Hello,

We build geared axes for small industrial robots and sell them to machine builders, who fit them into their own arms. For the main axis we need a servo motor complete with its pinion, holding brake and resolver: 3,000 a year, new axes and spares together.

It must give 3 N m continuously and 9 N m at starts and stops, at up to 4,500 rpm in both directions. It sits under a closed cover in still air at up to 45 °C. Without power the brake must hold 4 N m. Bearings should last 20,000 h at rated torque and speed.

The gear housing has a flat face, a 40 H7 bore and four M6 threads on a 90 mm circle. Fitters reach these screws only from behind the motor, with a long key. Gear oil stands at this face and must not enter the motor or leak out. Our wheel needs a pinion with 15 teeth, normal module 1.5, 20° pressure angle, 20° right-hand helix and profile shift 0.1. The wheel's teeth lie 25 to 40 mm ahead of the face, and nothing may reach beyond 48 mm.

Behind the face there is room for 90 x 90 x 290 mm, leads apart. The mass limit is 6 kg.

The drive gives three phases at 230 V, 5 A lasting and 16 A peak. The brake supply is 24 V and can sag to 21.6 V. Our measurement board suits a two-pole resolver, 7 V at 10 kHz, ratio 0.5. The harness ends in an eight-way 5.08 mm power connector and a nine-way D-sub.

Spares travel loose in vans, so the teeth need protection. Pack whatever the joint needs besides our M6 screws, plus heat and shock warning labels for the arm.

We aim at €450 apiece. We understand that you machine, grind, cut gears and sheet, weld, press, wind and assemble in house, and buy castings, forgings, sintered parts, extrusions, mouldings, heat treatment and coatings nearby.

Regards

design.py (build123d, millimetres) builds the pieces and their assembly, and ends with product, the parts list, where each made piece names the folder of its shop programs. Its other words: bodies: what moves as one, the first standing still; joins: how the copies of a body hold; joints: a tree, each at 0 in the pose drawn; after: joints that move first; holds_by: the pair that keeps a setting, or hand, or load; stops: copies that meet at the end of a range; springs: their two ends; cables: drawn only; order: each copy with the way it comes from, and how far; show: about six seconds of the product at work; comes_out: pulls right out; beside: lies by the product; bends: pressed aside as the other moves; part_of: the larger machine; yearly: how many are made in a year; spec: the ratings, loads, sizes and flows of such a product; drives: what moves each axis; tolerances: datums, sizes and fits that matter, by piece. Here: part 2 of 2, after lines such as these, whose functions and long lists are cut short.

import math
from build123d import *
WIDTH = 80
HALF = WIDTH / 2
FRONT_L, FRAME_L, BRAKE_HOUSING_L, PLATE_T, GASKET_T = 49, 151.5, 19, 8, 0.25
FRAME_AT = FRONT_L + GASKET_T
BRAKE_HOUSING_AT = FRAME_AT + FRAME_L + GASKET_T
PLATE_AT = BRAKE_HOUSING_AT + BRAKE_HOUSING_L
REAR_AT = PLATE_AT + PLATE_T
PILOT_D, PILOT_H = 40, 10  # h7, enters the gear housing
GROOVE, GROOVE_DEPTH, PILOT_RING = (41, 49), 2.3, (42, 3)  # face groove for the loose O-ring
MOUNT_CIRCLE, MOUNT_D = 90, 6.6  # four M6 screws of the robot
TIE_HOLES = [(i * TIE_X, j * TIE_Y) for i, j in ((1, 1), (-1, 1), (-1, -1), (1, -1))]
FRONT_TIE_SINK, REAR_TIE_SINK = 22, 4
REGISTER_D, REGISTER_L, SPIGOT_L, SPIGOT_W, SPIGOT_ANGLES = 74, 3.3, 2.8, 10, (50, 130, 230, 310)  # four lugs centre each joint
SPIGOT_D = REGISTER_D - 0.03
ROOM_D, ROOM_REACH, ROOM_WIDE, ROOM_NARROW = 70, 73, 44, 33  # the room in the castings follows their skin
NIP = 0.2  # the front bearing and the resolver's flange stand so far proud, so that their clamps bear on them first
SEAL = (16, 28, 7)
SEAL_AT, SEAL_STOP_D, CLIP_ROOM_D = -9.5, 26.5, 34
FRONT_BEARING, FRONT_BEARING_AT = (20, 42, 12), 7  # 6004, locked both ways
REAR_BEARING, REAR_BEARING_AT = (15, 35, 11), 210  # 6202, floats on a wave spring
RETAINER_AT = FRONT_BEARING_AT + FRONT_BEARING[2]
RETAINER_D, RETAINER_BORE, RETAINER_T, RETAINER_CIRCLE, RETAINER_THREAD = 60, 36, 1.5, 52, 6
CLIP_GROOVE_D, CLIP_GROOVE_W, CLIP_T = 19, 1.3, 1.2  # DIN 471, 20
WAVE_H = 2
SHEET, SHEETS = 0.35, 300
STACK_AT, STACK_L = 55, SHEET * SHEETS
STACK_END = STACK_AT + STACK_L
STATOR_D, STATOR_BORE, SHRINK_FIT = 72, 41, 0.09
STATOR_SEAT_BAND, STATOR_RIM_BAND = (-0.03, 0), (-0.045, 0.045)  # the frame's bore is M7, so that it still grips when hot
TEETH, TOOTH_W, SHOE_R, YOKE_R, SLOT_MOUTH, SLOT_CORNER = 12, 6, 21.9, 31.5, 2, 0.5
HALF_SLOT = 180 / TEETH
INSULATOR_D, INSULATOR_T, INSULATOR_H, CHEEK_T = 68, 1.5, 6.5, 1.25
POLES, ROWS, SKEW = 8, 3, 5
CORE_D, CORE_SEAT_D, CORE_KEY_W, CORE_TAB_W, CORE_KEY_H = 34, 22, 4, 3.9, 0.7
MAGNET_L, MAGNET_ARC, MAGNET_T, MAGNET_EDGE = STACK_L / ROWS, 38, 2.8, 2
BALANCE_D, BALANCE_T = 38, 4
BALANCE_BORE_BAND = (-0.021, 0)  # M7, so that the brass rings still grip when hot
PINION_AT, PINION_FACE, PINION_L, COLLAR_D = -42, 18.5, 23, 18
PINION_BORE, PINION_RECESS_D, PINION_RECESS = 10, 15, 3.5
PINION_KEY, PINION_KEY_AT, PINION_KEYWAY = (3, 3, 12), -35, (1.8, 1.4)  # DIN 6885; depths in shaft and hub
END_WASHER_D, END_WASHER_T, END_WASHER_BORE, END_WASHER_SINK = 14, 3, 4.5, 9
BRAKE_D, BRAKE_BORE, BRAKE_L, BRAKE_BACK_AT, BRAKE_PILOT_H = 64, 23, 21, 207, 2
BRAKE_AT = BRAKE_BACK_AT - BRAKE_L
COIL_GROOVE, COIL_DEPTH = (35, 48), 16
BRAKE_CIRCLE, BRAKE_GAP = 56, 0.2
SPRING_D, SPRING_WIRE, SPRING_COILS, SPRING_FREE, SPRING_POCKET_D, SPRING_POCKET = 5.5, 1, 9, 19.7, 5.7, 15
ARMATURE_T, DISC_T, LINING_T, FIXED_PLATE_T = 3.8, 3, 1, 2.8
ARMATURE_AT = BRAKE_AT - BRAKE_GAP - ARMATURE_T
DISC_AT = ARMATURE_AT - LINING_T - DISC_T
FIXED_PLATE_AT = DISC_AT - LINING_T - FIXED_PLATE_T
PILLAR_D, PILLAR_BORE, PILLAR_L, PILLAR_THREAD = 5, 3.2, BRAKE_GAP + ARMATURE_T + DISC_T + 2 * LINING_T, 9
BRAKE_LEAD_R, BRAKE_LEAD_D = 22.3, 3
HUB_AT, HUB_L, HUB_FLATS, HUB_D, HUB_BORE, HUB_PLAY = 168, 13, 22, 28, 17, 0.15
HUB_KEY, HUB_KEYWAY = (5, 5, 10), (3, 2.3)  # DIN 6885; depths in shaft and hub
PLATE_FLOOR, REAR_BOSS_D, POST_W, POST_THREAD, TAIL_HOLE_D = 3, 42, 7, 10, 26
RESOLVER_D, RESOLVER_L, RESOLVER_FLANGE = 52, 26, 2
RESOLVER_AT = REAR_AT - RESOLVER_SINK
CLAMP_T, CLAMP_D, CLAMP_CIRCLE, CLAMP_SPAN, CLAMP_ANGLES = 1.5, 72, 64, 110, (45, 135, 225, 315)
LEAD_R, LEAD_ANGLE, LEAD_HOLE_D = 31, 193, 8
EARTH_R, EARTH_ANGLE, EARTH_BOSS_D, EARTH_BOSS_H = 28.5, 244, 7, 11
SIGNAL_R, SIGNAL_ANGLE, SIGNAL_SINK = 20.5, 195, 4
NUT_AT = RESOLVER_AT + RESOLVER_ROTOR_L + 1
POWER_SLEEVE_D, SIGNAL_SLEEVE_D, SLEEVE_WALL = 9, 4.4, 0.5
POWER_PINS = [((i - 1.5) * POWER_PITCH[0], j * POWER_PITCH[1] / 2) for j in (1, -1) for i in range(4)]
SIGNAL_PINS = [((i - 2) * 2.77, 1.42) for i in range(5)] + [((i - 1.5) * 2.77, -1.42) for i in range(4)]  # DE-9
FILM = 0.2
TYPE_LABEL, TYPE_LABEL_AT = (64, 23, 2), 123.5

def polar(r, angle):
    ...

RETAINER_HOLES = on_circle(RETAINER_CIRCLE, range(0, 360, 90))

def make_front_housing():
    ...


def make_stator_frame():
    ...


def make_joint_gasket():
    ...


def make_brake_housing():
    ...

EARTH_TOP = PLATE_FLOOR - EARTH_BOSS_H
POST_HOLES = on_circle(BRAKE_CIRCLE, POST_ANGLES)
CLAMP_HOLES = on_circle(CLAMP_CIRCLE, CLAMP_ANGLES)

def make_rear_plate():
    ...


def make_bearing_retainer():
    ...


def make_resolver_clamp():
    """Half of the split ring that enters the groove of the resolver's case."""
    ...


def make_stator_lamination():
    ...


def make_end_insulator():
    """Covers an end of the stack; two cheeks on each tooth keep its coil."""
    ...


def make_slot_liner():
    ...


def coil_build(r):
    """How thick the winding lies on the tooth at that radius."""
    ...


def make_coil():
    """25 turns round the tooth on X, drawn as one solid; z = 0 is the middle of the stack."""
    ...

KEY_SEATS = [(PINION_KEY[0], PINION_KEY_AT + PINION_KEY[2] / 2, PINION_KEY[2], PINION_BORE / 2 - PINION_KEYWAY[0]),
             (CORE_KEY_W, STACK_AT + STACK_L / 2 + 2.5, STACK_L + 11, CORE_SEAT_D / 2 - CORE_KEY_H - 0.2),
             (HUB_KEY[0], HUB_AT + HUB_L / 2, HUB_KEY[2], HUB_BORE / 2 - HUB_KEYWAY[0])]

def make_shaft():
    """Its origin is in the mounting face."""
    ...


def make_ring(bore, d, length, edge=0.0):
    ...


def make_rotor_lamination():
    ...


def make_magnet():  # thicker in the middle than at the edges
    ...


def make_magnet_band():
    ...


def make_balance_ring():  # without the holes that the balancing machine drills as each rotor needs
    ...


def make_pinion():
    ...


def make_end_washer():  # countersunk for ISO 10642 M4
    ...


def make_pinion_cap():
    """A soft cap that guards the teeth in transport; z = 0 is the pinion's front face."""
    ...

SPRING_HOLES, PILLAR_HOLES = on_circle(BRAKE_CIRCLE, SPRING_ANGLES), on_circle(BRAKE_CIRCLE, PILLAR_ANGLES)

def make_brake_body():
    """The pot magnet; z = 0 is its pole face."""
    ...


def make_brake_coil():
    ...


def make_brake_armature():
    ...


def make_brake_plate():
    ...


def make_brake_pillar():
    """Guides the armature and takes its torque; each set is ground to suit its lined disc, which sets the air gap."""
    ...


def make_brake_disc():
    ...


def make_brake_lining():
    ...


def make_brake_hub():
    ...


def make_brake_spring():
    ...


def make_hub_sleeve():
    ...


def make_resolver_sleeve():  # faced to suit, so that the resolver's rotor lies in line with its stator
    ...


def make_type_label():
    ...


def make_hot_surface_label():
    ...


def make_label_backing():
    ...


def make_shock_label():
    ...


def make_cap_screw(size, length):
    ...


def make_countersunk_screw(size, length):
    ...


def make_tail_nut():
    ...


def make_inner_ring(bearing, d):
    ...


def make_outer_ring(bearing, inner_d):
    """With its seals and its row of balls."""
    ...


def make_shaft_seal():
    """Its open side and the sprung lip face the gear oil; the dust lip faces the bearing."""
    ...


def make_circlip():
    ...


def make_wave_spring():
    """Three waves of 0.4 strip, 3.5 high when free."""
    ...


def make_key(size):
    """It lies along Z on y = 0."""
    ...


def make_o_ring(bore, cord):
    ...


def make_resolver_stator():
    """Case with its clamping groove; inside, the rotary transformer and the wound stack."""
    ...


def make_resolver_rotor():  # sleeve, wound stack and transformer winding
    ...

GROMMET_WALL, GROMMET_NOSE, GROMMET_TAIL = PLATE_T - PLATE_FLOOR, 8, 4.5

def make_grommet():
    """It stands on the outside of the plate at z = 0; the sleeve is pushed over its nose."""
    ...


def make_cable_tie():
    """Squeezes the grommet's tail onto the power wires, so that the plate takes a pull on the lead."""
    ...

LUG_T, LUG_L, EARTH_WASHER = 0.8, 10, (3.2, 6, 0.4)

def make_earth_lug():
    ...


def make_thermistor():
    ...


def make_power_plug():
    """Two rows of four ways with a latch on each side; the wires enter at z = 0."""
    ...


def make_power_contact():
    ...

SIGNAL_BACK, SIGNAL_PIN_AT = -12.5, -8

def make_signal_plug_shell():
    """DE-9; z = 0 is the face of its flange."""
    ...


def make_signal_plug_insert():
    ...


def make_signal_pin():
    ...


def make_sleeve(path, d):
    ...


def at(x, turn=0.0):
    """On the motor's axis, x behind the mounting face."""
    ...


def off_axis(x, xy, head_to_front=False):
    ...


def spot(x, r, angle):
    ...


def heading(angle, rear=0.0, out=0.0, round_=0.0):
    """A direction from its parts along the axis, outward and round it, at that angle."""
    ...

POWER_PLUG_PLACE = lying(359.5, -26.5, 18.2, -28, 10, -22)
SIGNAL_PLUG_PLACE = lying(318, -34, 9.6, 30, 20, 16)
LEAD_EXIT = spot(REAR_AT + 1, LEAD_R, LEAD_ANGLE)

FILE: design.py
SIGNAL_EXIT = spot(RESOLVER_AT + RESOLVER_L - SIGNAL_SINK, SIGNAL_R, SIGNAL_ANGLE)
REARWARD = Vector(1, 0, 0)
POWER_PATH = Wire([Line(LEAD_EXIT, LEAD_EXIT + REARWARD * 10),
                   Spline(LEAD_EXIT + REARWARD * 10, (286, -24.5, 30.5), (325.5, -5.5, 20.5), (363, 6.5, 10.5), tangents=(REARWARD, (1, -0.15, -0.1)))])
SIGNAL_PATH = Wire([Line(SIGNAL_EXIT, SIGNAL_EXIT + REARWARD * 6),
                    Spline(SIGNAL_EXIT + REARWARD * 6, (271, -15.5, 30.5), (289, -12, 22), (305, -15, 16), tangents=(REARWARD, (0.9, -0.4, -0.15)))])
THERMISTOR_R, THERMISTOR_ANGLE = 27, 240
THERMISTOR_PLACE = at(STACK_END + INSULATOR_T + coil_build(THERMISTOR_R), THERMISTOR_ANGLE) * Pos(THERMISTOR_R, 0) * Rot(0, -HALF_SLOT, 0)
LUG_PLACE = off_axis(PLATE_AT + EARTH_TOP, polar(EARTH_R, EARTH_ANGLE)) * Rot(0, 0, EARTH_ANGLE - 100) * Rot(180, 0, 0)

if __name__ == "__main__":
    stator_lamination, rotor_lamination = make_stator_lamination(), make_rotor_lamination()
    end_insulator, slot_liner, coil, magnet = make_end_insulator(), make_slot_liner(), make_coil(), make_magnet()
    balance_ring, brake_lining, brake_pillar, brake_spring = make_balance_ring(), make_brake_lining(), make_brake_pillar(), make_brake_spring()
    resolver_clamp, joint_gasket = make_resolver_clamp(), make_joint_gasket()
    tie_screw, short_screw = make_cap_screw(4, 35), make_cap_screw(3, 6)
    pillar_screw, brake_screw = make_cap_screw(3, 20), make_cap_screw(3, 30)
    power_contact, signal_pin = make_power_contact(), make_signal_pin()
    assembly = Compound(children=[
        at(0) * make_front_housing(),  # Front housing-1
        at(FRAME_AT) * make_stator_frame(),  # Stator frame-1
        at(BRAKE_HOUSING_AT) * make_brake_housing(),  # Brake housing-1
        at(PLATE_AT) * make_rear_plate(),  # Rear plate-1
        *[at(x) * joint_gasket for x in (FRONT_L, FRAME_AT + FRAME_L)],  # Joint gasket
        *[off_axis(FRONT_TIE_SINK, xy, True) * tie_screw for xy in TIE_HOLES],  # Front tie screw
        *[off_axis(REAR_AT - REAR_TIE_SINK, xy) * tie_screw for xy in TIE_HOLES],  # Rear tie screw
        at(SEAL_AT) * make_shaft_seal(),  # Shaft seal-1
        at(FRONT_BEARING_AT) * make_outer_ring(FRONT_BEARING, 27),  # Front bearing outer ring-1
        at(FRONT_BEARING_AT) * make_inner_ring(FRONT_BEARING, 27),  # Front bearing inner ring-1
        at(RETAINER_AT) * make_bearing_retainer(),  # Bearing retainer-1
        *[off_axis(RETAINER_AT + RETAINER_T, xy) * short_screw for xy in RETAINER_HOLES],  # Retainer screw, thread lock
        at(REAR_BEARING_AT) * make_outer_ring(REAR_BEARING, 21.4),  # Rear bearing outer ring-1
        at(REAR_BEARING_AT) * make_inner_ring(REAR_BEARING, 21.4),  # Rear bearing inner ring-1
        at(PLATE_AT + PLATE_FLOOR - WAVE_H) * make_wave_spring(),  # Wave spring-1
        *[at(STACK_AT + k * SHEET) * stator_lamination for k in range(SHEETS)],  # Stator lamination
        *[place * end_insulator for place in (at(STACK_AT) * Rot(180, 0, 0), at(STACK_END))],  # End insulator
        *[at(STACK_AT - INSULATOR_T, (2 * k + 1) * HALF_SLOT) * slot_liner for k in range(TEETH)],  # Slot liner
        *[at(STACK_AT + STACK_L / 2, 2 * k * HALF_SLOT) * coil for k in range(TEETH)],  # Stator coil
        THERMISTOR_PLACE * make_thermistor(),  # Thermistor-1
        at(0) * make_shaft(),  # Shaft-1
        at(FRONT_BEARING_AT - CLIP_T) * make_circlip(),  # Circlip-1
        *[at(STACK_AT + k * SHEET) * rotor_lamination for k in range(SHEETS)],  # Rotor lamination
        *[at(x) * balance_ring for x in (STACK_AT - BALANCE_T, STACK_END)],  # Balance ring
        *[at(STACK_AT + row * MAGNET_L, k * 360 / POLES + (row - 1) * SKEW) * magnet for row in range(ROWS) for k in range(POLES)],  # Rotor magnet
        at(STACK_AT) * make_magnet_band(),  # Rotor band-1
        at(KEY_SEATS[0][1]) * Pos(0, KEY_SEATS[0][3]) * make_key(PINION_KEY),  # Pinion key-1
        at(PINION_AT, 90) * make_pinion(),  # Pinion-1
        at(PINION_AT + PINION_RECESS - END_WASHER_T) * make_end_washer(),  # End washer-1
        off_axis(PINION_AT + PINION_RECESS - END_WASHER_T, (0, 0), True) * make_countersunk_screw(4, 12),  # Pinion screw, thread lock-1
        at(PINION_AT) * make_pinion_cap(),  # Pinion cap-1
        at(KEY_SEATS[2][1]) * Pos(0, KEY_SEATS[2][3]) * make_key(HUB_KEY),  # Hub key-1
        at(HUB_AT, 90) * make_brake_hub(),  # Brake hub-1
        at(HUB_AT + HUB_L) * make_hub_sleeve(),  # Hub sleeve-1
        at(DISC_AT, 45) * make_brake_disc(),  # Brake disc-1
        *[at(x) * brake_lining for x in (DISC_AT - LINING_T, DISC_AT + DISC_T)],  # Brake lining
        at(BRAKE_AT) * make_brake_body(),  # Brake body-1
        at(BRAKE_AT + 0.5) * make_brake_coil(),  # Brake coil-1
        *[off_axis(BRAKE_AT - BRAKE_GAP, xy) * brake_spring for xy in SPRING_HOLES],  # Brake spring
        at(ARMATURE_AT) * make_brake_armature(),  # Brake armature-1
        *[off_axis(BRAKE_AT - PILLAR_L, xy) * brake_pillar for xy in PILLAR_HOLES],  # Brake pillar
        at(FIXED_PLATE_AT) * make_brake_plate(),  # Brake plate-1
        *[off_axis(FIXED_PLATE_AT, xy, True) * pillar_screw for xy in PILLAR_HOLES],  # Pillar screw, thread lock
        *[off_axis(BRAKE_AT, xy, True) * brake_screw for xy in POST_HOLES],  # Brake screw, thread lock
        at(REAR_BEARING_AT + REAR_BEARING[2]) * make_resolver_sleeve(),  # Resolver sleeve-1
        at(RESOLVER_AT) * make_resolver_stator(),  # Resolver stator-1
        at(RESOLVER_AT) * make_resolver_rotor(),  # Resolver rotor-1
        at(REAR_AT + 5) * make_ring(RESOLVER_D, RESOLVER_D + FILM, 15.5),  # Resolver label-1
        at(NUT_AT - 1) * make_ring(10.5, 16, 1),  # Lock washer-1
        at(NUT_AT) * make_tail_nut(),  # Tail nut-1
        *[at(REAR_AT + NIP, turn) * resolver_clamp for turn in (0, 180)],  # Resolver clamp
        *[off_axis(REAR_AT + NIP + CLAMP_T, xy) * short_screw for xy in CLAMP_HOLES],  # Clamp screw, thread lock
        LUG_PLACE * make_earth_lug(),  # Earth lug-1
        LUG_PLACE * Pos(0, 0, LUG_T) * make_ring(*EARTH_WASHER),  # Earth lock washer-1
        LUG_PLACE * Pos(0, 0, LUG_T + EARTH_WASHER[2]) * short_screw,  # Earth screw-1
        off_axis(REAR_AT, polar(LEAD_R, LEAD_ANGLE)) * make_grommet(),  # Grommet-1
        off_axis(REAR_AT - GROMMET_WALL - 1, polar(LEAD_R, LEAD_ANGLE), True) * Rot(0, 0, -70) * make_cable_tie(),  # Cable tie-1
        Location() * make_sleeve(POWER_PATH, POWER_SLEEVE_D),  # Power lead sleeve-1
        Location() * make_sleeve(SIGNAL_PATH, SIGNAL_SLEEVE_D),  # Signal lead sleeve-1
        POWER_PLUG_PLACE * make_power_plug(),  # Power plug-1
        *[POWER_PLUG_PLACE * Pos(x, y, 8) * power_contact for x, y in POWER_PINS],  # Power contact
        SIGNAL_PLUG_PLACE * make_signal_plug_shell(),  # Signal plug shell-1
        SIGNAL_PLUG_PLACE * make_signal_plug_insert(),  # Signal plug insert-1
        *[SIGNAL_PLUG_PLACE * Pos(x, y) * signal_pin for x, y in SIGNAL_PINS[:3] + SIGNAL_PINS[5:8]],  # Signal pin
        Pos(TYPE_LABEL_AT, 0, WIDTH) * make_type_label(),  # Type label-1
        Pos(-19.7, -95.5, 0) * make_label_backing(),  # Label backing-1
        Pos(-19.5, -95.5, FILM) * make_hot_surface_label(),  # Hot surface label-1
        Pos(27.5, -112, 0) * make_shock_label(),  # Shock label-1
        Pos(-84, -81, 1.5) * make_o_ring(*PILOT_RING),  # Pilot O-ring-1
    ])


# ---------------------------------------------------------------- wiring

def wire(d, colour, stations):
    return {"d": d, "finish": colour, "through": [["frame", tuple(point), tuple(way)] for point, way in stations]}


def in_sleeve(path, xy, count):
    """A wire's way through a sleeve, xy off its middle."""
    places = [Plane(path @ (k / count), x_dir=Vector(0, 0, 1).cross(path % (k / count)), z_dir=path % (k / count)) for k in range(count + 1)]
    return [(place.from_local_coords(xy), place.z_dir) for place in places]


def into_plug(place, xy, mouth, contact):
    plane = Plane(place)
    return [(plane.from_local_coords((*xy, z)), plane.z_dir) for z in (mouth, contact)]


def end_turn(r, angle):
    return spot(STACK_END + INSULATOR_T + coil_build(r), r, angle)


def jumper(r, start, span):
    """Magnet wire from one coil's rear end turn over its neighbours to another's."""
    way, over = math.copysign(1, span), STACK_END + INSULATOR_T + coil_build(r) + 2.2
    arch = [(spot(over, r, a), heading(a, round_=way)) for a in (start + way * 16, start + span - way * 16)] if abs(span) > 45 else []
    return wire(1, "copper", [(end_turn(r, start + way * 2), heading(start, 0.6, 0, way)), *arch,
                              (end_turn(r, start + span - way * 2), heading(start + span, -0.6, 0, way))])


def past_brake(angle):
    """Through the ring gap between the brake and the housing."""
    return [(spot(x, (BRAKE_D + ROOM_D) / 4, angle), REARWARD) for x in (FIXED_PLATE_AT + 1, BRAKE_BACK_AT)]


def power_wire(d, colour, inside, way, pin):
    """From inside the motor through grommet and sleeve, in one of eight ways, to a contact of the power plug."""
    xy = polar(1.9, way * 360 / 7) if way < 7 else (0, 0)
    run = in_sleeve(POWER_PATH, xy, 8)
    tie = (run[0][0] - REARWARD * (GROMMET_WALL + GROMMET_TAIL + 1), REARWARD)
    return wire(d, colour, [*inside, tie, *run, *into_plug(POWER_PLUG_PLACE, POWER_PINS[pin], 0, 8)])


def phase_lead(coil_angle, gap_angle):
    return [(end_turn(28.5, coil_angle), heading(coil_angle, 1, 1, (gap_angle - coil_angle) / 12)), *past_brake(gap_angle)]


def thermistor_lead(side, gap_angle):
    start = (THERMISTOR_PLACE * Pos(side, -1.75, 0.8)).position
    return [(start, heading(THERMISTOR_ANGLE, 0.5, 0.3, -1)), *past_brake(gap_angle)]


def brake_lead(side):
    return [(spot(x, BRAKE_LEAD_R, LEAD_ANGLE + side * 1.7), REARWARD) for x in (BRAKE_AT + COIL_DEPTH, BRAKE_BACK_AT)]


def signal_wire(colour, way, pin):
    return wire(0.9, colour, [*in_sleeve(SIGNAL_PATH, polar(1, way * 60), 6), *into_plug(SIGNAL_PLUG_PLACE, SIGNAL_PINS[pin], SIGNAL_BACK, SIGNAL_PIN_AT)])


def copies(name, count):
    return [f"{name}-{k + 1}" for k in range(count)]


def made(name, material, finish):
    return name, {"folder": name.lower().replace(" ", "_"), "material": material, "finish": finish}


def bought(name, what, finish=None, material=None, grams=None, **more):
    facts = {"bought": what, "finish": finish, "material": material, "grams": grams, **more}
    return name, {key: value for key, value in facts.items() if value}


def put(names, way=None, travel=None, **more):
    step = {"put": [names] if isinstance(names, str) else names, **more}
    return {**step, "from": tuple(way), "travel": travel} if way else step


def stacked(sheets):
    return [put(sheets[0]), *[put(sheet, REAR, 2) for sheet in sheets[1:]]]


def seat(d, z, size, angle=0):
    return {"at": (*polar(d / 2, angle), z), "size": size, "position": 0.04, "ra": 1.6}


def machined(datums, *seats):
    return {"general": "ISO 2768-mK", "datums": datums, "features": list(seats)}


RATED_TORQUE, PEAK_TORQUE, RPM = 3, 9, 4500
ORANGE = "#ee7412 paint"
RESOLVER = "brushless resolver, size 21, 2 poles, 7 V 10 kHz, ratio 0.5, 10 arcmin (TS2640 type)"
SIGNAL_PLUG = "D-sub crimp plug DE-9 with six pins"
POWER_CONNECTOR = "8-way crimp plug, 5.08 pitch, 600 V 15 A, with tab contacts"
FRONT, REAR, TOP = (-1, 0, 0), (1, 0, 0), (0, 0, 1)
STATOR_SHEETS, ROTOR_SHEETS = copies("Stator lamination", SHEETS), copies("Rotor lamination", SHEETS)
MAGNETS, COILS, LINERS = copies("Rotor magnet", POLES * ROWS), copies("Stator coil", TEETH), copies("Slot liner", TEETH)
AXIS = {"at": (0, 0, HALF), "axis": REAR}

product = {
    "name": "Robot axis servo motor with pinion, brake and resolver",
    "yearly": 3000,
    "part_of": "industrial robot arm",
    "pieces": dict([
        made("Front housing", "aluminium A380", ORANGE),
        made("Stator frame", "aluminium 6063-T6", ORANGE),
        made("Brake housing", "aluminium A380", ORANGE),
        made("Rear plate", "aluminium A380", ORANGE),
        made("Joint gasket", "card", "#b4500c card"),
        made("Bearing retainer", "structural steel S355", "zinc steel"),
        made("Resolver clamp", "structural steel S355", "zinc steel"),
        made("Stator lamination", "electrical steel M270-35A", "steel"),
        made("End insulator", "PPS-GF40", "black plastic"),
        made("Shaft", "alloy steel 42CrMo4", "steel"),
        made("Rotor lamination", "electrical steel M270-35A", "steel"),
        made("Balance ring", "brass C360", "brass"),
        made("Pinion", "case-hardening steel 16MnCr5", "steel"),
        made("End washer", "free-cutting steel 11SMnPb30", "blackened steel"),
        made("Pinion cap", "TPE", "black plastic"),
        made("Brake body", "mild steel S235", "zinc steel"),
        made("Brake armature", "mild steel S235", "steel"),
        made("Brake plate", "mild steel S235", "steel"),
        made("Brake pillar", "free-cutting steel 11SMnPb30", "steel"),
        made("Brake disc", "structural steel S355", "steel"),
        made("Brake lining", "phenolic laminate", "#4a3826 plastic"),
        made("Brake hub", "steel C45", "blackened steel"),
        made("Brake spring", "spring steel", "steel"),
        made("Hub sleeve", "free-cutting steel 11SMnPb30", "steel"),
        made("Resolver sleeve", "free-cutting steel 11SMnPb30", "steel"),
        made("Type label", "PET", "white plastic"),
        made("Hot surface label", "PET", "#d9d250 plastic"),
        made("Label backing", "PET", "white plastic"),
        made("Shock label", "PET", "#e6c80f plastic"),
        bought("Stator coil", "enamelled copper wire 0.9, class F, 25 turns", "copper", "copper", 34),
        bought("Slot liner", "creased slot insulation, polyester fleece and film (DMD) 0.25 x 34, class F, cut to length", "white plastic", "PET", 1.2),
        bought("Rotor magnet", "NdFeB arc magnet N38UH, 35 x 12 x 2.8", "nickel", "neodymium", 8),
        bought("Rotor band", "glass-fibre banding tape with epoxy", "#b9a96a plastic", "glass fibre", 6),
        bought("Thermistor", "PTC thermistor 145 C, DIN 44081", "#2050a0 plastic", "ceramic"),
        bought("Brake coil", "enamelled copper wire 0.28, 850 turns, taped and potted: brake coil 24 V 19 W", "copper", "copper", 69),
        bought("Front bearing outer ring", "BEARING 6004"),
        bought("Front bearing inner ring", "BEARING 6004"),
        bought("Rear bearing outer ring", "BEARING 6202"),
        bought("Rear bearing inner ring", "BEARING 6202"),
        bought("Shaft seal", "double-lip shaft seal 16 x 28 x 7, FKM", "black rubber", "rubber FKM", 5),
        bought("Circlip", "circlip DIN 471 20 x 1.2", "blackened steel", "spring steel", 1.3, flexible=True),
        bought("Wave spring", "wave spring washer 34.4 x 28.6 x 0.4, free height 3.5, 80 N at 2", "steel", "spring steel", 1, flexible=True),
        bought("Pinion key", "parallel key DIN 6885 A 3 x 3 x 12", "steel", "steel C45", 0.8),
        bought("Hub key", "parallel key DIN 6885 A 5 x 5 x 10", "steel", "steel C45", 1.8),
        bought("Resolver stator", RESOLVER, "stainless steel", "steel", 175),
        bought("Resolver rotor", RESOLVER, "steel", "steel", 105),
        bought("Resolver label", RESOLVER, "#2b86b8 plastic", "PET", 0.3),
        bought("Lock washer", "serrated safety washer 10.5 x 16 x 1", "blackened steel", "spring steel", 0.9),
        bought("Tail nut", "ISO4035 M10x1"),
        bought("Front tie screw", "ISO4762 M4x35"),
        bought("Rear tie screw", "ISO4762 M4x35"),
        bought("Retainer screw, thread lock", "ISO4762 M3x6"),
        bought("Pillar screw, thread lock", "ISO4762 M3x20"),
        bought("Brake screw, thread lock", "ISO4762 M3x30"),
        bought("Clamp screw, thread lock", "ISO4762 M3x6"),
        bought("Earth screw", "ISO4762 M3x6"),
        bought("Pinion screw, thread lock", "ISO10642 M4x12"),
        bought("Pilot O-ring", "ORING 42x3", material="rubber NBR"),
        bought("Earth lug", "crimp ring terminal M3, 0.75 mm2", "tin", "copper", 0.6),
        bought("Earth lock washer", "serrated lock washer DIN 6798 A 3.2", "zinc steel", "spring steel"),
        bought("Cable tie", "cable tie 2.5 x 100, heat-stabilised, cut off", "white plastic", "PA6", 0.2),
        bought("Grommet", "sleeved grommet 6 x 8", "black rubber", "rubber NBR", 0.5),
        bought("Power lead sleeve", "silicone glass sleeving 8 x 0.5", "#dcc583 rubber", "silicone", 3),
        bought("Signal lead sleeve", "silicone glass sleeving 3.4 x 0.5", "#dba81e rubber", "silicone", 0.6),
        bought("Power plug", POWER_CONNECTOR, "black plastic", "PBT-GF30 V0", 10),
        bought("Power contact", POWER_CONNECTOR, "gold", "brass C260", 0.5),
        bought("Signal plug shell", SIGNAL_PLUG, "nickel", "steel", 4),
        bought("Signal plug insert", SIGNAL_PLUG, "black plastic", "PBT-GF30 V0", 2),
        bought("Signal pin", SIGNAL_PLUG, "gold", "brass C260", 0.1),
    ]),
    "bodies": {
        "frame": ["Stator frame-1"],
        "rotor": ["Shaft-1", "Circlip-1", *ROTOR_SHEETS, *copies("Balance ring", 2), *MAGNETS, "Rotor band-1", "Pinion key-1", "Pinion-1", "End washer-1",
                  "Pinion screw, thread lock-1", "Hub key-1", "Brake hub-1", "Hub sleeve-1", "Brake disc-1", *copies("Brake lining", 2), "Resolver sleeve-1",
                  "Resolver rotor-1", "Lock washer-1", "Tail nut-1", "Front bearing inner ring-1", "Rear bearing inner ring-1"],
        "armature": ["Brake armature-1"],  # drawn back by the brake coil
        "cap": ["Pinion cap-1"],
    },
    "joins": [
        *[[sheet, "Stator frame-1", "press"] for sheet in STATOR_SHEETS],  # the frame is shrunk on
        # Anaerobic retaining compound for 180 C and gaps to 0.15; the core's rim is held true to the shaft's centres while it cures.
        *[[sheet, "Shaft-1", "glue"] for sheet in ROTOR_SHEETS],
        *[[*pair, "glue"] for stack in (STATOR_SHEETS, ROTOR_SHEETS) for pair in zip(stack, stack[1:])],  # bonding varnish, baked in the stack
        *[[ring, "Shaft-1", "press"] for ring in copies("Balance ring", 2)],
        *[[magnet, neighbour, "glue"] for magnet, neighbour in zip(MAGNETS, ["Balance ring-1"] * POLES + MAGNETS[:POLES] + ["Balance ring-2"] * POLES)],
        *[["Rotor band-1", magnet, "glue"] for magnet in MAGNETS],
        *[[coil, "End insulator-2", "glue"] for coil in COILS],  # the varnish also bonds each coil to its liners and to the other insulator
        ["End insulator-1", STATOR_SHEETS[0], "glue"], ["End insulator-2", STATOR_SHEETS[-1], "glue"],
        ["Thermistor-1", COILS[THERMISTOR_ANGLE * TEETH // 360], "glue"],
        ["Front bearing inner ring-1", "Shaft-1", "press"], ["Rear bearing inner ring-1", "Shaft-1", "press"],
        ["Pinion-1", "Shaft-1", "press"], ["Shaft seal-1", "Front housing-1", "press"],
        ["Brake coil-1", "Brake body-1", "glue"],
        *[[lining, "Brake disc-1", "glue"] for lining in copies("Brake lining", 2)],
        ["Grommet-1", "Rear plate-1", "snap"], ["Cable tie-1", "Grommet-1", "clamp"],
        ["Power lead sleeve-1", "Grommet-1", "press"], ["Signal lead sleeve-1", "Resolver stator-1", "glue"],
        ["Type label-1", "Stator frame-1", "glue"], ["Hot surface label-1", "Label backing-1", "glue"],
    ],
    "joints": [
        {"name": "rotor", "type": "hinge", "on": "frame", "moves": "rotor", **AXIS, "after": {"brake": BRAKE_GAP}},
        {"name": "brake", "type": "slide", "on": "frame", "moves": "armature", "at": (ARMATURE_AT, 0, HALF), "axis": REAR, "range": [0, BRAKE_GAP]},
        {"name": "cap", "type": "slide", "on": "rotor", "moves": "cap", "at": (PINION_AT, 0, HALF), "axis": FRONT, "range": [0, 45], "comes_out": True,
         "holds_by": ["Pinion cap-1", "Pinion-1"]},
    ],
    "stops": [{"joint": "brake", "at": 0, "between": ["Brake armature-1", "Brake lining-2"]},
              {"joint": "brake", "at": BRAKE_GAP, "between": ["Brake armature-1", "Brake body-1"]}],
    "bends": [["Pinion cap-1", "Pinion-1"]],  # the cap's neck stretches over the teeth
    "springs": [{"copy": f"Brake spring-{k + 1}", "from": ["armature", tuple(off_axis(BRAKE_AT - BRAKE_GAP, xy).position)],
                 "to": ["frame", tuple(off_axis(BRAKE_AT + SPRING_POCKET, xy).position)]} for k, xy in enumerate(SPRING_HOLES)],
    "drives": [{"joint": "rotor", "by": ["Stator coil-1", "Rotor band-1"], "rated": RATED_TORQUE, "peak": PEAK_TORQUE, "speed": 6 * RPM, "brake": True}],
    # The robot's controller holds the drive, the fuses, the brake relay and the stop circuit; a stop cuts the drive and the brake's 24 V.
    # Drive, 3 x 230 V, 4.4 A (14 A peak): power plug 2 to 4, red, white and black 0.75 mm2, to four coils a phase in series, star connected.
    # Earth: power plug 8, green 0.75 mm2, to the lug on the rear plate.
    # Brake output, 24 V 0.8 A, with a varistor: power plug 1 and 5, yellow, to the brake coil.
    # Thermistor input, 2.5 V 1 mA: power plug 6 and 7, blue, to the PTC on an end turn.
    # Measurement board, 7 V 10 kHz 50 mA: signal plug 3 and 8 excite the resolver; 1 and 6 return the cosine, 2 and 7 the sine.
    "cables": [
        power_wire(1.5, "red plastic", phase_lead(150, 180), 2, 1),
        power_wire(1.5, "white plastic", phase_lead(180, 186), 3, 2),
        power_wire(1.5, "black plastic", phase_lead(210, 200), 4, 3),
        power_wire(1.5, "green plastic", [((LUG_PLACE * Pos(LUG_L, 0, 1.5)).position, Plane(LUG_PLACE).x_dir)], 6, 7),
        power_wire(1.1, "yellow plastic", brake_lead(-1), 0, 0),
        power_wire(1.1, "yellow plastic", brake_lead(1), 1, 4),
        power_wire(1.1, "blue plastic", thermistor_lead(-1, 213), 7, 5),
        power_wire(1.1, "blue plastic", thermistor_lead(1, 217), 5, 6),
        *[jumper(r, first - 90 * k, -90) for r, first in ((26.5, 150), (25, 180), (23.5, 210)) for k in range(3)],
        *[jumper(23, first, 30) for first in (240, 270)],
        *[signal_wire(f"{colour} plastic", way, pin) for way, (colour, pin) in enumerate(
            (("white", 2), ("yellow", 1), ("red", 0), ("black", 5), ("blue", 6), ("orange", 7)))],
    ],
    "order": [
        {"group": "stator", "steps": [
            *stacked(STATOR_SHEETS), put(LINERS, REAR, 115), put("End insulator-1", FRONT, 10), put("End insulator-2", REAR, 10),
            put(COILS, in_place="wound"), put("Thermistor-1", REAR, 10), put("Stator frame-1", REAR, 170)]},
        {"group": "rotor core", "steps": stacked(ROTOR_SHEETS)},

        {"group": "rotor", "steps": [
            put("Shaft-1"), put("Balance ring-1", REAR, 210), put("@rotor core", REAR, 205), put("Balance ring-2", REAR, 100),
            *[put(magnet, heading(k % POLES * 360 / POLES + (k // POLES - 1) * SKEW, out=1), 10) for k, magnet in enumerate(MAGNETS)],
            put("Rotor band-1", in_place="wound"), put(["Pinion key-1", "Hub key-1"], TOP, 10)]},
        {"group": "disc", "steps": [put("Brake disc-1"), put("Brake lining-1", FRONT, 5), put("Brake lining-2", REAR, 5)]},
        {"group": "brake", "steps": [
            put("Brake body-1"), put("Brake coil-1", FRONT, 20), put(copies("Brake spring", 6), FRONT, 20), put("Brake armature-1", FRONT, 10),
            put(copies("Brake pillar", 3), FRONT, 12), put("@disc", FRONT, 10), put("Brake plate-1", FRONT, 10), put(copies("Pillar screw, thread lock", 3), FRONT, 25)]},
        {"group": "rear end", "steps": [
            put("Rear plate-1"), put("Grommet-1", REAR, 12), put("Cable tie-1", FRONT, 20), put("Earth lug-1", FRONT, 15), put("Earth lock washer-1", FRONT, 15),
            put("Earth screw-1", FRONT, 20), put("Wave spring-1", FRONT, 20),
            put(["Rear bearing outer ring-1", "Rear bearing inner ring-1"], FRONT, 20), put("@brake", FRONT, 10), put(copies("Brake screw, thread lock", 3), FRONT, 45)]},
        {"group": "front end", "steps": [
            put("Front housing-1"), put(["Front bearing outer ring-1", "Front bearing inner ring-1"], REAR, 50),
            put("Bearing retainer-1", REAR, 40), put(copies("Retainer screw, thread lock", 4), REAR, 45)]},
        # The shaft stands with its bare tail on the anvil: a tube presses the front bearing's inner ring on through the seal's bore, and the pinion follows.
        put("@rotor"), put("@front end", FRONT, 100), put("Circlip-1", FRONT, 50), put("Shaft seal-1", FRONT, 40),
        put("Pinion-1", FRONT, 25), put("End washer-1", FRONT, 10), put("Pinion screw, thread lock-1", FRONT, 15),
        # The work is turned over and stands on the pinion's face, so that the force on the rear bearing passes through shaft and pinion alone.
        put("Brake hub-1", REAR, 90), put("Hub sleeve-1", REAR, 80),
        put("Joint gasket-1", REAR, 215), put("@stator", REAR, 215), put(copies("Front tie screw", 4), FRONT, 60),
        # The wires are fed through the grommet and tied first; the brake is held open with 24 V, and a tube presses the rear bearing's inner ring on.
        put("Joint gasket-2", REAR, 60), put("Brake housing-1", REAR, 65), put("@rear end", REAR, 90), put(copies("Rear tie screw", 4), REAR, 40),
        put("Resolver sleeve-1", REAR, 40), put(["Resolver stator-1", "Resolver rotor-1", "Resolver label-1"], REAR, 35),
        put("Lock washer-1", REAR, 10), put("Tail nut-1", REAR, 10),
        # With direct current in the winding, the resolver's case is turned to its zero and then clamped.
        put("Resolver clamp-1", TOP, 20), put("Resolver clamp-2", (0, 0, -1), 20), put(copies("Clamp screw, thread lock", 4), REAR, 30),
        put("Power lead sleeve-1", REAR, 10), put("Signal lead sleeve-1", REAR, 5),
        put(["Power plug-1", *copies("Power contact", 8)], TOP, 40),
        put(["Signal plug shell-1", "Signal plug insert-1", *copies("Signal pin", 6)], (-0.5, -0.8, 0.33), 30),
        put("Type label-1", TOP, 10), put("Pinion cap-1", FRONT, 30),
        put(["Label backing-1", "Shock label-1", "Pilot O-ring-1"], TOP, 10), put("Hot surface label-1", TOP, 10),
    ],
    "beside": ["Pilot O-ring-1", "Label backing-1", "Hot surface label-1", "Shock label-1"],
    "show": [{"move": {"cap": 45}, "seconds": 1}, {"move": {"brake": BRAKE_GAP}, "seconds": 0.3}, {"move": {"rotor": 720}, "seconds": 2.5},
             {"move": {"rotor": 0}, "seconds": 2}, {"move": {"brake": 0}, "seconds": 0.3}],
    "spec": {"grams": 5400, "volts": 230, "watts": 1400,
             "mates": [["Front housing-1", f"PCD {MOUNT_CIRCLE}"]], "loads": [{"joint": "rotor", "newton_metres": PEAK_TORQUE}]},
    "tolerances": {
        "Front housing": machined([(HALF - 10, 0, 0), (PILOT_D / 2, 0, -PILOT_H / 2)], seat(PILOT_D, -PILOT_H / 2, "h7"), seat(SEAL[1], SEAL_AT + 3, "H8"),
                                  seat(FRONT_BEARING[1], FRONT_BEARING_AT + 3, "H7"), seat(SPIGOT_D, FRONT_L + 1, "js7", SPIGOT_ANGLES[0])),
        "Stator frame": machined([(HALF - 1, 0, 0), (STATOR_D / 2, 0, FRAME_L / 2)], seat(STATOR_D, FRAME_L / 2, STATOR_SEAT_BAND),
                                 seat(REGISTER_D, 2, "H7"), seat(REGISTER_D, FRAME_L - 2, "H7")),
        "Stator lamination": {"features": [{"at": ((STATOR_D + SHRINK_FIT) / 2, 0, SHEET / 2), "size": STATOR_RIM_BAND}]},
        "Balance ring": {"features": [{"at": (CORE_SEAT_D / 2, 0, BALANCE_T / 2), "size": BALANCE_BORE_BAND}]},
        "Brake housing": machined([(HALF - 1, 0, 0)], seat(SPIGOT_D, -1, "js7", SPIGOT_ANGLES[0]), seat(REGISTER_D, BRAKE_HOUSING_L - 2, "H7", SPIGOT_ANGLES[0])),
        "Rear plate": machined([(HALF - 1, 0, 0)], seat(SPIGOT_D, -1, "js7", SPIGOT_ANGLES[0]), seat(REAR_BEARING[1], -3, "H7"), seat(RESOLVER_D, PLATE_T - 1, "H7")),
    },
}
